Our customers stack patch panels and switches in 19-inch racks, and the patch cords hang loose across the equipment. We want a one-unit horizontal cable management panel to sell with our racks.

1. It fits an EIA-310 rack: face 482.6 mm wide, fixings on centres 465.1 mm across and 31.75 mm up, using the rack's own M6 screws and cage nuts. Anything behind the face passes the 450 mm between the posts.
2. It stays inside its 44.45 mm rack unit, empty or loaded, and clears the door: at most 95 mm in front of the posts.
3. It gathers 24 patch cords of 6 mm and leads them sideways, with no more than 160 mm between supports.
4. Cords go in and come out without being unplugged, and stay in when left running level.
5. Cords can also pass to the rear between supports, plugs on. Plugs measure up to 14 x 12 mm.
6. Every support carries 20 N of cords, all at once. The same 20 N at a support's front end, downward or sideways, leaves nothing bent or askew.
7. A damaged support can be changed from the front with one hand tool, the panel staying in the rack.
8. Complete mass is under 0.6 kg, so that one person can hold it in one hand while fitting it.
9. It is for dry indoor rooms, is black, and has no edge that cuts a cord's jacket.
10. We expect 20,000 a year, at a works cost under 6 euros.
11. The maker is a sheet-metal and wire works. It has no plastics moulding, and its wire machine can press a flat only at the end of a wire.

**Design reasoning**

**What the cords ask for**

Twenty-four cords of 6 mm have a section of 24 x 28.3 = 680 mm². Loose cords fill about 40% of the space they lie in, so each support needs some 1,700 mm² of clear area. The rack unit limits the height, so most of that area has to come from depth.

The 160 mm limit sets the number of supports. Three supports, with the outer ones close to the posts, would stand over 210 mm apart, which is too far. Four at a pitch of 141 mm put the outer ones 211.5 mm from the middle, close to the posts, where the cords turn away.

The hard load case is 20 N at the front end of a support. It bends the support and also twists the panel. The panel is only one unit high and needs large holes for the cords, so twist will govern it.

**Open rings instead of a duct**

A slotted duct with a cover would hide the cords, but it needs a second long pressing, and the cover comes off for every cord change. Strips cut and folded forward from the panel itself would be the cheapest supports, but one bent strip scraps the whole panel. I choose four separate rings of round wire, each held by one screw. Round wire has no edge to bite a jacket, and a bent ring comes off from the front.

Each ring is an open rectangle. Its two arms run forward, one above the other, and end in upright tips that pass each other. The tips overlap by 14 mm in height and stand 10 mm apart sideways. A 6 mm cord turned nearly upright slips between them; once it lies level, the overlap bars its way out.

The arms' axes lie 18 mm above and below the screw at the back and draw together to 16 mm at the front, where a loaded ring sinks most. Level arms at 18 mm would pass the edge of the rack unit by up to 1.6 mm; level arms at 16 mm would start their bends 10 mm from the screw, where the wire's flattened foot is only half narrowed. The ring is therefore 42 mm high outside and 30 mm inside at the back, but 38 mm and 26 mm at the front, with 3.2 mm left there to each edge of the unit. It stands 82 mm out from the panel's face. Between the screw's head and the tips there are 69 mm, so the clear area is about 27.5 x 69 = 1,900 mm² and the 24 cords fill 36% of it.

**Getting a flat seat on a round wire**

A screw needs a flat seat. The natural ring is one wire flattened in the middle of its back, but the maker can flatten only ends. So I split the ring on the screw's axis into two identical hooks, each with a flattened foot, and butt weld the feet together. The seam lies under the screw's head, clamped and out of sight. One hook shape serves all eight places, with one bending program and one flattening die.

The foot is 11.8 mm wide and 2.4 mm thick. Each foot is 6.3 mm long, so a pair gives 12.6 mm of flat for a 12 mm head. The 6.4 mm hole is drilled after welding.

The foot also sets the wire size. With 20 N at the tip, the moment is 20 x 77.8 = 1,556 N mm. The foot's section modulus is 11.76 x 2.4² / 6 = 11.3 mm³, which gives 138 MPa beside the screw's head, against 235 MPa yield for S235. A 5 mm wire flattened in the same proportions would reach about 237 MPa, with no margin left. I use 6 mm. The round part of the wire works at only about 72 MPa.

**Holding a ring upright with one screw**

Two threads in 2 mm sheet would be a poor hold for an M6 screw that gets changed, and a loose nut can't be reached from the front. I use a bought self-clinching M6 nut, pressed in from behind. The M6 x 10 screw passes through 2.4 mm of foot, 2 mm of sheet and 4 mm of nut, and stands 1.6 mm beyond.

At 5 N m the preload is about 5,000 / (0.2 x 6) = 4.2 kN. A loaded ring pulls on the screw with about 1,556 / 6.3 = 250 N, so the joint stays shut. A 20 N sideways tug on an arm turns the ring about its screw with at most 20 x 21 = 420 N mm; friction between foot and panel alone holds about 4,200 x 0.15 x 4.5 = 2,800 N mm.

Powder can settle under a screw, so I add a hard stop: two small lugs, lanced forward from the panel, flank the ring's back above the screw. They stand 6.6 mm apart around 6 mm wire and stop the ring after about one degree. They start 13.5 mm above the screw, where the foot has narrowed to the wire's width. Their window ends at 16.5 mm, one sheet thickness short of the flange's bend.

**Giving the panel back its stiffness**

Between the rings go three openings of 115 x 30 mm with round ends. They leave 26 mm of metal behind each inner ring, enough for the 11 mm nut, but only 6.5 mm above and below each opening. As flat strips these would bend fore and aft with a second moment of about 4 mm⁴. Folding a flange back along each long edge, 11 mm deep overall, raises that to about 350 mm⁴. The flanges are 430 mm long and stop short of the ears. The widest thing behind the face is then the outer pair of nuts, 434 mm across.

I take 2 mm sheet. An open section twists with the inverse cube of its thickness, so 1.5 mm would twist up to 2.4 times as much, and a loaded ring has only 0.4 mm to spare. At 3 mm, the panel's 0.27 kg would grow by about 0.12 kg and break the mass limit.

Each flange end gets a 2 mm wide relief, since a bare slit would tear there. The upper reliefs open into the outer lug windows, so no thin neck remains between the two. The rack slots are 10.5 x 7 mm, which gives an M6 screw 2.25 mm of play each way across and 0.5 mm up and down. The panel is therefore 43 mm high: at 43.65 mm, its lower edge would stand 0.1 mm past the unit when it hangs low on that play.

**Making it**

At 20,000 a year the panel suits a progressive die: one thickness of DC01 from coil, soft enough for the clinch nuts. Laser cutting and a press brake would save the tool but handle every panel several times, which works against the 6 euros. Openings and lug windows are cut after folding, because they lie close to the bends. The lugs have a 1.5 mm inside radius, against 1 mm for the flanges, because their bends run along the grain.

The hooks are bent on the wire machine with one radius throughout, 6 mm on the centre line. Their tips are chamfered, then rounded by tumbling. Panel and rings are powder coated black.

Nuts and screws are bought. The order is:

1. Stamp and brush the panel, press in the four nuts from behind, plug their threads and coat.
2. Bend and flatten the hooks, weld them in pairs, dress the seam, drill, tumble and coat.
3. Set each ring between its lugs. Bring the screw in from the ring's side, as its 12 mm head can't pass the 10 mm tip gap, and drive it with a long, slim T30 driver between the tips.

**Check against the brief**

1. Rack fit: met. The face is 482.6 mm wide, the slots are on 465.1 x 31.75 mm, and the width behind is 434 mm, under the 450 mm between the posts.
2. Projection: met, 84 mm in front of the posts, of 95 mm allowed. Staying inside the unit: not shown yet. With 20 N at all four tips, I estimate that the rings' front ends sink 2.1 mm; with 20 N at mid-arm, about 1 mm. A panel hung low on its slot play adds 0.5 mm, and rings that sit low on their screws add 0.2 mm. The worst case leaves 3.2 - 2.1 - 0.5 - 0.2 = 0.4 mm inside, before any bending tolerance: an arm bent 0.3° low uses that up over its 76 mm. The wire machine's tolerance must be added to the sum, and the arms drawn closer together at the front if it doesn't fit. The panel's own lower edge is 0.7 mm inside when centred and 0.2 mm when hung low. The estimates of sinking are still to be tested.
3. Spacing: met, 141 mm against 160 mm. Capacity: met by estimate, as 680 / 1,900 = 36% is under the 40% that loose cords fill. The 40% is itself an estimate and not far off, so 24 cords must be tried in a ring.
4. Cords in and out while plugged in: met by the 10 mm gap and the 14 mm overlap; ease of use is to be tested.
5. Plugs to the rear: met, 115 x 30 mm for plugs of 14 x 12 mm.
6. Strength: met for the rings by sum. The foot works at 138 MPa downward, against 235 MPa; a sideways 20 N twists it at about 80 MPa in shear, against about 136 MPa. Not shown for the panel: I estimate a local peak of 170 MPa at a lower flange relief with all four tips loaded, and DC01 can be counted on for only 140 MPa. Before release the panel needs a grade with a higher assured yield, such as HC260LA, or reliefs shaped to lower the peak. To be tested.
7. Changing a ring: met, one screw into a captive nut.
8. Mass: met, 0.50 kg against 0.6 kg.
9. Black: met. The four ring screws are bought zinc plated and passivated black, since plain zinc would show bright in each ring; this may cost slightly more. Dry indoor rooms: met by powder and zinc plating. No cutting edges: served by round wire, rounded tips, brushed and coated sheet, but not shown at the lugs, whose corners are square. These must be rounded, which isn't in the model yet. Jacket wear is to be tested, above all there.
10. Cost: not costed. The die, the single hook shape and the standard fasteners serve it, but parts, labour and the die's share must be added up against the 6 euros before release.
11. Maker's limits: met. Nothing is moulded, and wire is flattened only at its ends. The arms' bends start about 12 mm from the screw, just before the foot has narrowed to the wire's width, so a trial hook must show that they form cleanly and sit between the lugs.

I accept some weak spots. About 34 N at a tip starts to bend a foot for good (20 x 235 / 138), so the rings are no handles to lean on. The painted faces give no assured earth path, which is acceptable only because the panel carries nothing live.

design.py (build123d, millimetres) builds the pieces and their assembly, and ends with product, the parts list, where each made piece names the folder of its shop programs. Its other words: bodies: what moves as one, the first standing still; joins: how the copies of a body hold; order: each copy with the way it comes from, and how far; stands: false if it is held, hung or bolted down; mounted: what a wall, door or bench holds; carries: the load of its use; yearly: how many are made in a year; spec: the ratings, loads, sizes and flows of such a product; tools: tool points with their payload.

FILE: design.py
"""1U horizontal cable management panel with four split wire rings."""
from math import cos, pi, radians, sin

from build123d import *


# Rack face: EIA-310, 19 inch, 1U; slots for M6 or 10-32 rack screws
WIDTH = 482.6
HEIGHT = 43  # stays inside the unit's 44.45 when the panel hangs low on its slots' play
SLOT_ACROSS, SLOT_UP = 465.1, 31.75
SLOT_L, SLOT_W = 10.5, 7

# Panel: a channel with flat ears
SHEET = 2  # keeps loaded rings from twisting the channel
BEND_R, BEND_K = 1, 0.38
BEND_OUT = BEND_R + SHEET
FLANGE_L, FLANGE_D, FLANGE_R = 430, 11, 1.5  # the lower flange repeats the upper
RINGS, RING_PITCH = 4, 141
OPENING_L, OPENING_H = 115, 30

# Lugs, lanced from the face: two flank each ring and keep it upright
LUG_GAP, LUG_R = 6.6, 1.5  # a wider radius than the flanges', since these bends lie along the grain
LUG_LOW, LUG_HIGH = 13.5, 16.5
LUG_OUT = LUG_R + SHEET
LUG_ROOT = LUG_GAP / 2 + LUG_OUT
LUG_BEND_L = pi / 2 * (LUG_R + BEND_K * SHEET)
LUG_H = LUG_R + LUG_ROOT - LUG_BEND_L  # each lug takes half of the window's metal

# Bend reliefs at the flanges' ends, where a bare slit would tear; the upper ones open into the lug windows
RELIEF_W, RELIEF_D = SHEET, HEIGHT / 2 - LUG_HIGH
RELIEF_X = (FLANGE_L + RELIEF_W) / 2

# Ring: two like hooks, each with a swaged foot, butt welded on the screw's axis, where the head clamps and hides the seam.
WIRE, WIRE_R = 6, 6  # diameter, and the centre-line radius of every bend
ARM_Z, FRONT_Z, ARM_L = 18, 16, 61  # the arms draw together, since a loaded ring sinks most at its front
KINK, KINK_L = 28, 17  # sets the tips apart sideways, so that a cord slips between them
TIP_L, TIP_R = 23, 1.5
TIP_X = KINK_L * sin(radians(KINK))
TIP_Y = -ARM_L - KINK_L * cos(radians(KINK))
FOOT_L, FOOT_R, FOOT_HOLE = 6.3, 0.5, 6.4
FOOT_W, FOOT_T, RUN_OUT = 1.96 * WIRE, 0.4 * WIRE, 1.2 * WIRE  # as the swaging die leaves them

# Ring screw: ISO 14583 M6 x 10, T30 socket
THREAD, THREAD_PITCH = 6, 1
SCREW_L = 10
HEAD_D, HEAD_H, HEAD_RIM, HEAD_TOP = 12, 4.6, 2, 6.4
SOCKET_D, SOCKET_CORE, SOCKET_DEPTH, LOBE_R = 5.6, 4, 2.4, 1.2

# Self-clinching nut M6 behind each ring, in its standard hole of 8.75 +0.08
NUT_D, NUT_H, NUT_SHANK, NUT_SHANK_L, NUT_HOLE = 11, 4, 8.7, 0.9, 8.75

RING_X = [(i - (RINGS - 1) / 2) * RING_PITCH for i in range(RINGS)]
OPENING_X = [x + RING_PITCH / 2 for x in RING_X[:-1]]


def make_panel():
    """Origin: the middle of the front face. Flanges point to +y, lugs to -y."""
    with BuildPart() as panel:
        # Channel: the face and both flanges
        with BuildSketch(Plane.YZ):
            RectangleRounded(2 * FLANGE_D, HEIGHT, BEND_OUT, align=(Align.MIN, Align.CENTER))
            offset(amount=-SHEET, mode=Mode.SUBTRACT)
            Rectangle(2 * FLANGE_D, HEIGHT, mode=Mode.INTERSECT)
        extrude(amount=FLANGE_L / 2, both=True)
        fillet(panel.edges().filter_by(Axis.Z).group_by(Axis.Y)[-1], FLANGE_R)
        # Ears
        with BuildSketch(Plane.XZ):
            Rectangle(WIDTH, HEIGHT)
            Rectangle(FLANGE_L, HEIGHT, mode=Mode.SUBTRACT)
        extrude(amount=-SHEET)
        # Rack slots, cable openings, nut holes, the windows that the lugs leave, and bend reliefs
        with BuildSketch(Plane.XZ):
            with GridLocations(SLOT_ACROSS, SLOT_UP, 2, 2):
                SlotOverall(SLOT_L, SLOT_W)
            with Locations([(x, 0) for x in OPENING_X]):
                SlotOverall(OPENING_L, OPENING_H)
            with Locations([(x, 0) for x in RING_X]):
                Circle(NUT_HOLE / 2)
            with Locations([(x, LUG_LOW) for x in RING_X]):
                Rectangle(2 * LUG_ROOT, LUG_HIGH - LUG_LOW, align=(Align.CENTER, Align.MIN))
            with Locations((-RELIEF_X, HEIGHT / 2), (RELIEF_X, HEIGHT / 2)):
                Rectangle(RELIEF_W, 2 * RELIEF_D)
            with Locations((-RELIEF_X, -HEIGHT / 2), (RELIEF_X, -HEIGHT / 2)):
                SlotOverall(2 * RELIEF_D, RELIEF_W, rotation=90)
        extrude(amount=-SHEET, mode=Mode.SUBTRACT)
        # Lugs
        with BuildSketch(mode=Mode.PRIVATE) as lug_pair:
            with Locations((LUG_ROOT, -LUG_R)):
                Circle(LUG_OUT)
                Circle(LUG_R, mode=Mode.SUBTRACT)
                Rectangle(LUG_OUT, LUG_OUT, align=(Align.MAX, Align.MIN), mode=Mode.INTERSECT)
            with Locations((LUG_GAP / 2, -LUG_H)):
                Rectangle(SHEET, LUG_H - LUG_R, align=Align.MIN)
            mirror(about=Plane.YZ)
        with BuildSketch(*[Location((x, 0, LUG_LOW)) for x in RING_X]):
            add(lug_pair.sketch)
        extrude(amount=LUG_HIGH - LUG_LOW, dir=(0, 0, 1))
    return panel.part


def make_ring_hook():
    """The upper half of a ring; turned over, the lower. Origin: where the screw's axis meets the wire's."""
    with BuildPart() as hook:
        # Round wire, from the end of the run-out to the tip
        with BuildLine() as line:
            FilletPolyline((0, 0, 0), (0, 0, ARM_Z), (0, -ARM_L, FRONT_Z), (TIP_X, TIP_Y, FRONT_Z), (TIP_X, TIP_Y, FRONT_Z - TIP_L), radius=WIRE_R)
        path = line.wire().trim((FOOT_L + RUN_OUT) / line.wire().length, 1)
        with BuildSketch(Plane(path @ 0, x_dir=(1, 0, 0), z_dir=path % 0)) as round_section:
            Circle(WIRE / 2)
        sweep(path=path)
        fillet(hook.faces().filter_by(GeomType.PLANE).sort_by(Axis.Z)[0].edges(), TIP_R)
        # Foot, flush with the wire's back, and its run-out
        with BuildSketch(Plane.XY.offset(FOOT_L)) as flat_section:
            with Locations((0, (WIRE - FOOT_T) / 2)):
                RectangleRounded(FOOT_W, FOOT_T, FOOT_R)
        extrude(amount=-FOOT_L)
        loft([flat_section.sketch, round_section.sketch])
        # Half of the screw's hole
        with BuildSketch(Plane.XZ):
            Circle(FOOT_HOLE / 2)
        extrude(amount=-WIRE, mode=Mode.SUBTRACT)
    return hook.part


def make_ring_screw():
    with BuildPart() as screw:
        with BuildSketch(Plane.XZ):
            with BuildLine():
                Polyline((HEAD_TOP / 2, HEAD_H), (0, HEAD_H), (0, -SCREW_L), (THREAD / 2, -SCREW_L), (THREAD / 2, 0), (HEAD_D / 2, 0), (HEAD_D / 2, HEAD_RIM))
                RadiusArc((HEAD_TOP / 2, HEAD_H), (HEAD_D / 2, HEAD_RIM), (HEAD_D - HEAD_TOP) / 2)
            make_face()
        revolve()
        chamfer(screw.faces().sort_by(Axis.Z)[0].edges(), THREAD_PITCH / 2)
        with BuildSketch(Plane.XY.offset(HEAD_H)):
            Circle(SOCKET_D / 2)
            with PolarLocations(SOCKET_CORE / 2 + LOBE_R, 6):
                Circle(LOBE_R, mode=Mode.SUBTRACT)
        extrude(amount=-SOCKET_DEPTH, mode=Mode.SUBTRACT)
    return screw.part


def make_clinch_nut():
    with BuildPart() as nut:
        with BuildSketch():
            Circle(NUT_D / 2)
        extrude(amount=NUT_H)
        with BuildSketch():
            Circle(NUT_SHANK / 2)
        extrude(amount=-NUT_SHANK_L)
        Hole(THREAD / 2)
    return nut.part


if __name__ == "__main__":
    panel, hook, screw, nut = make_panel(), make_ring_hook(), make_ring_screw(), make_clinch_nut()
    seats = [Location((x, 0, HEIGHT / 2)) for x in RING_X]
    assembly = Compound(children=[
        Location((0, 0, HEIGHT / 2)) * panel,  # Panel-1
        *[seat * Location((0, SHEET, 0), (-90, 0, 0)) * nut for seat in seats],  # Clinch nut
        *[seat * Location((0, -WIRE / 2, 0), (0, turn, 0)) * hook for seat in seats for turn in (0, 180)],  # Ring hook
        *[seat * Location((0, -FOOT_T, 0), (90, 0, 0)) * screw for seat in seats],  # Ring screw
    ])

NUMBERS = range(1, RINGS + 1)
RING_COPIES = [(f"Ring hook-{2 * n - 1}", f"Ring hook-{2 * n}") for n in NUMBERS]
CORD_LOAD = 20  # N on each ring; a design target

product = {
    "name": "1U horizontal cable management panel",
    "yearly": 20000,
    "pieces": {
        # "black paint" is baked black powder; on the screws it is black passivated zinc
        "Panel": {"folder": "panel", "material": "steel DC01", "finish": "black paint"},
        "Ring hook": {"folder": "ring_hook", "material": "mild steel S235", "finish": "black paint"},
        "Ring screw": {"bought": f"ISO 14583 pan head screw M{THREAD}x{SCREW_L}, T30, zinc plated and passivated black, with locking patch", "finish": "black paint", "material": "steel", "grams": 5,
                       "threads": [{"male": True, "d": THREAD, "pitch": THREAD_PITCH, "from": [0, 0, 0], "to": [0, 0, -SCREW_L]}]},
        "Clinch nut": {"bought": f"CLINCH M{THREAD}"},
    },
    "bodies": {"panel": ["Panel-1"]},
    "joins": [
        *[[f"Clinch nut-{n}", "Panel-1", "press"] for n in NUMBERS],
        # Resistance butt weld over the feet's whole section, with feet and arms located in the jaws; the flash is dressed flush,
        # then the hole is drilled. The feet are sized as they are after the upset
        *[[upper, lower, "weld"] for upper, lower in RING_COPIES],
    ],
    "order": [
        {"put": ["Panel-1"]},
        {"put": [f"Clinch nut-{n}" for n in NUMBERS], "from": [0, 1, 0], "travel": 15},
        *[{"group": f"ring {n}", "steps": [
            {"put": [upper]},
            {"put": [lower], "from": [0, 0, -1], "travel": 30},
        ]} for n, (upper, lower) in zip(NUMBERS, RING_COPIES)],
        *[{"put": [f"@ring {n}"], "from": [0, -1, 0], "travel": 20} for n in NUMBERS],
        # The screws come in from the side; the driver reaches them between the tips
        {"put": [f"Ring screw-{n}" for n in NUMBERS], "path": [[0, -20, 0], [25, 0, 0]]},
    ],
    "carries": [{"on": [lower for _, lower in RING_COPIES], "newtons": RINGS * CORD_LOAD}],
    "stands": False,
    "mounted": ["Panel-1"],  # by its ears alone, on the rack's own four screws and cage nuts, which a swap undoes
    "spec": {
        "size": [WIDTH, round(FLANGE_D + WIRE - TIP_Y), HEIGHT],
        "grams": 500,
        "mates": [["Panel-1", "rack 19 1U"]],
        "swap": {"pull": [0, -1, 0], "grip": "Ring hook-3", "tools": True},
        "loads": [{"on": "Ring hook-4", "newtons": CORD_LOAD, "way": [0, 0, -1], "at": [RING_X[1] - TIP_X, TIP_Y - WIRE / 2, HEIGHT / 2 - FRONT_Z + WIRE_R]}],
    },
}
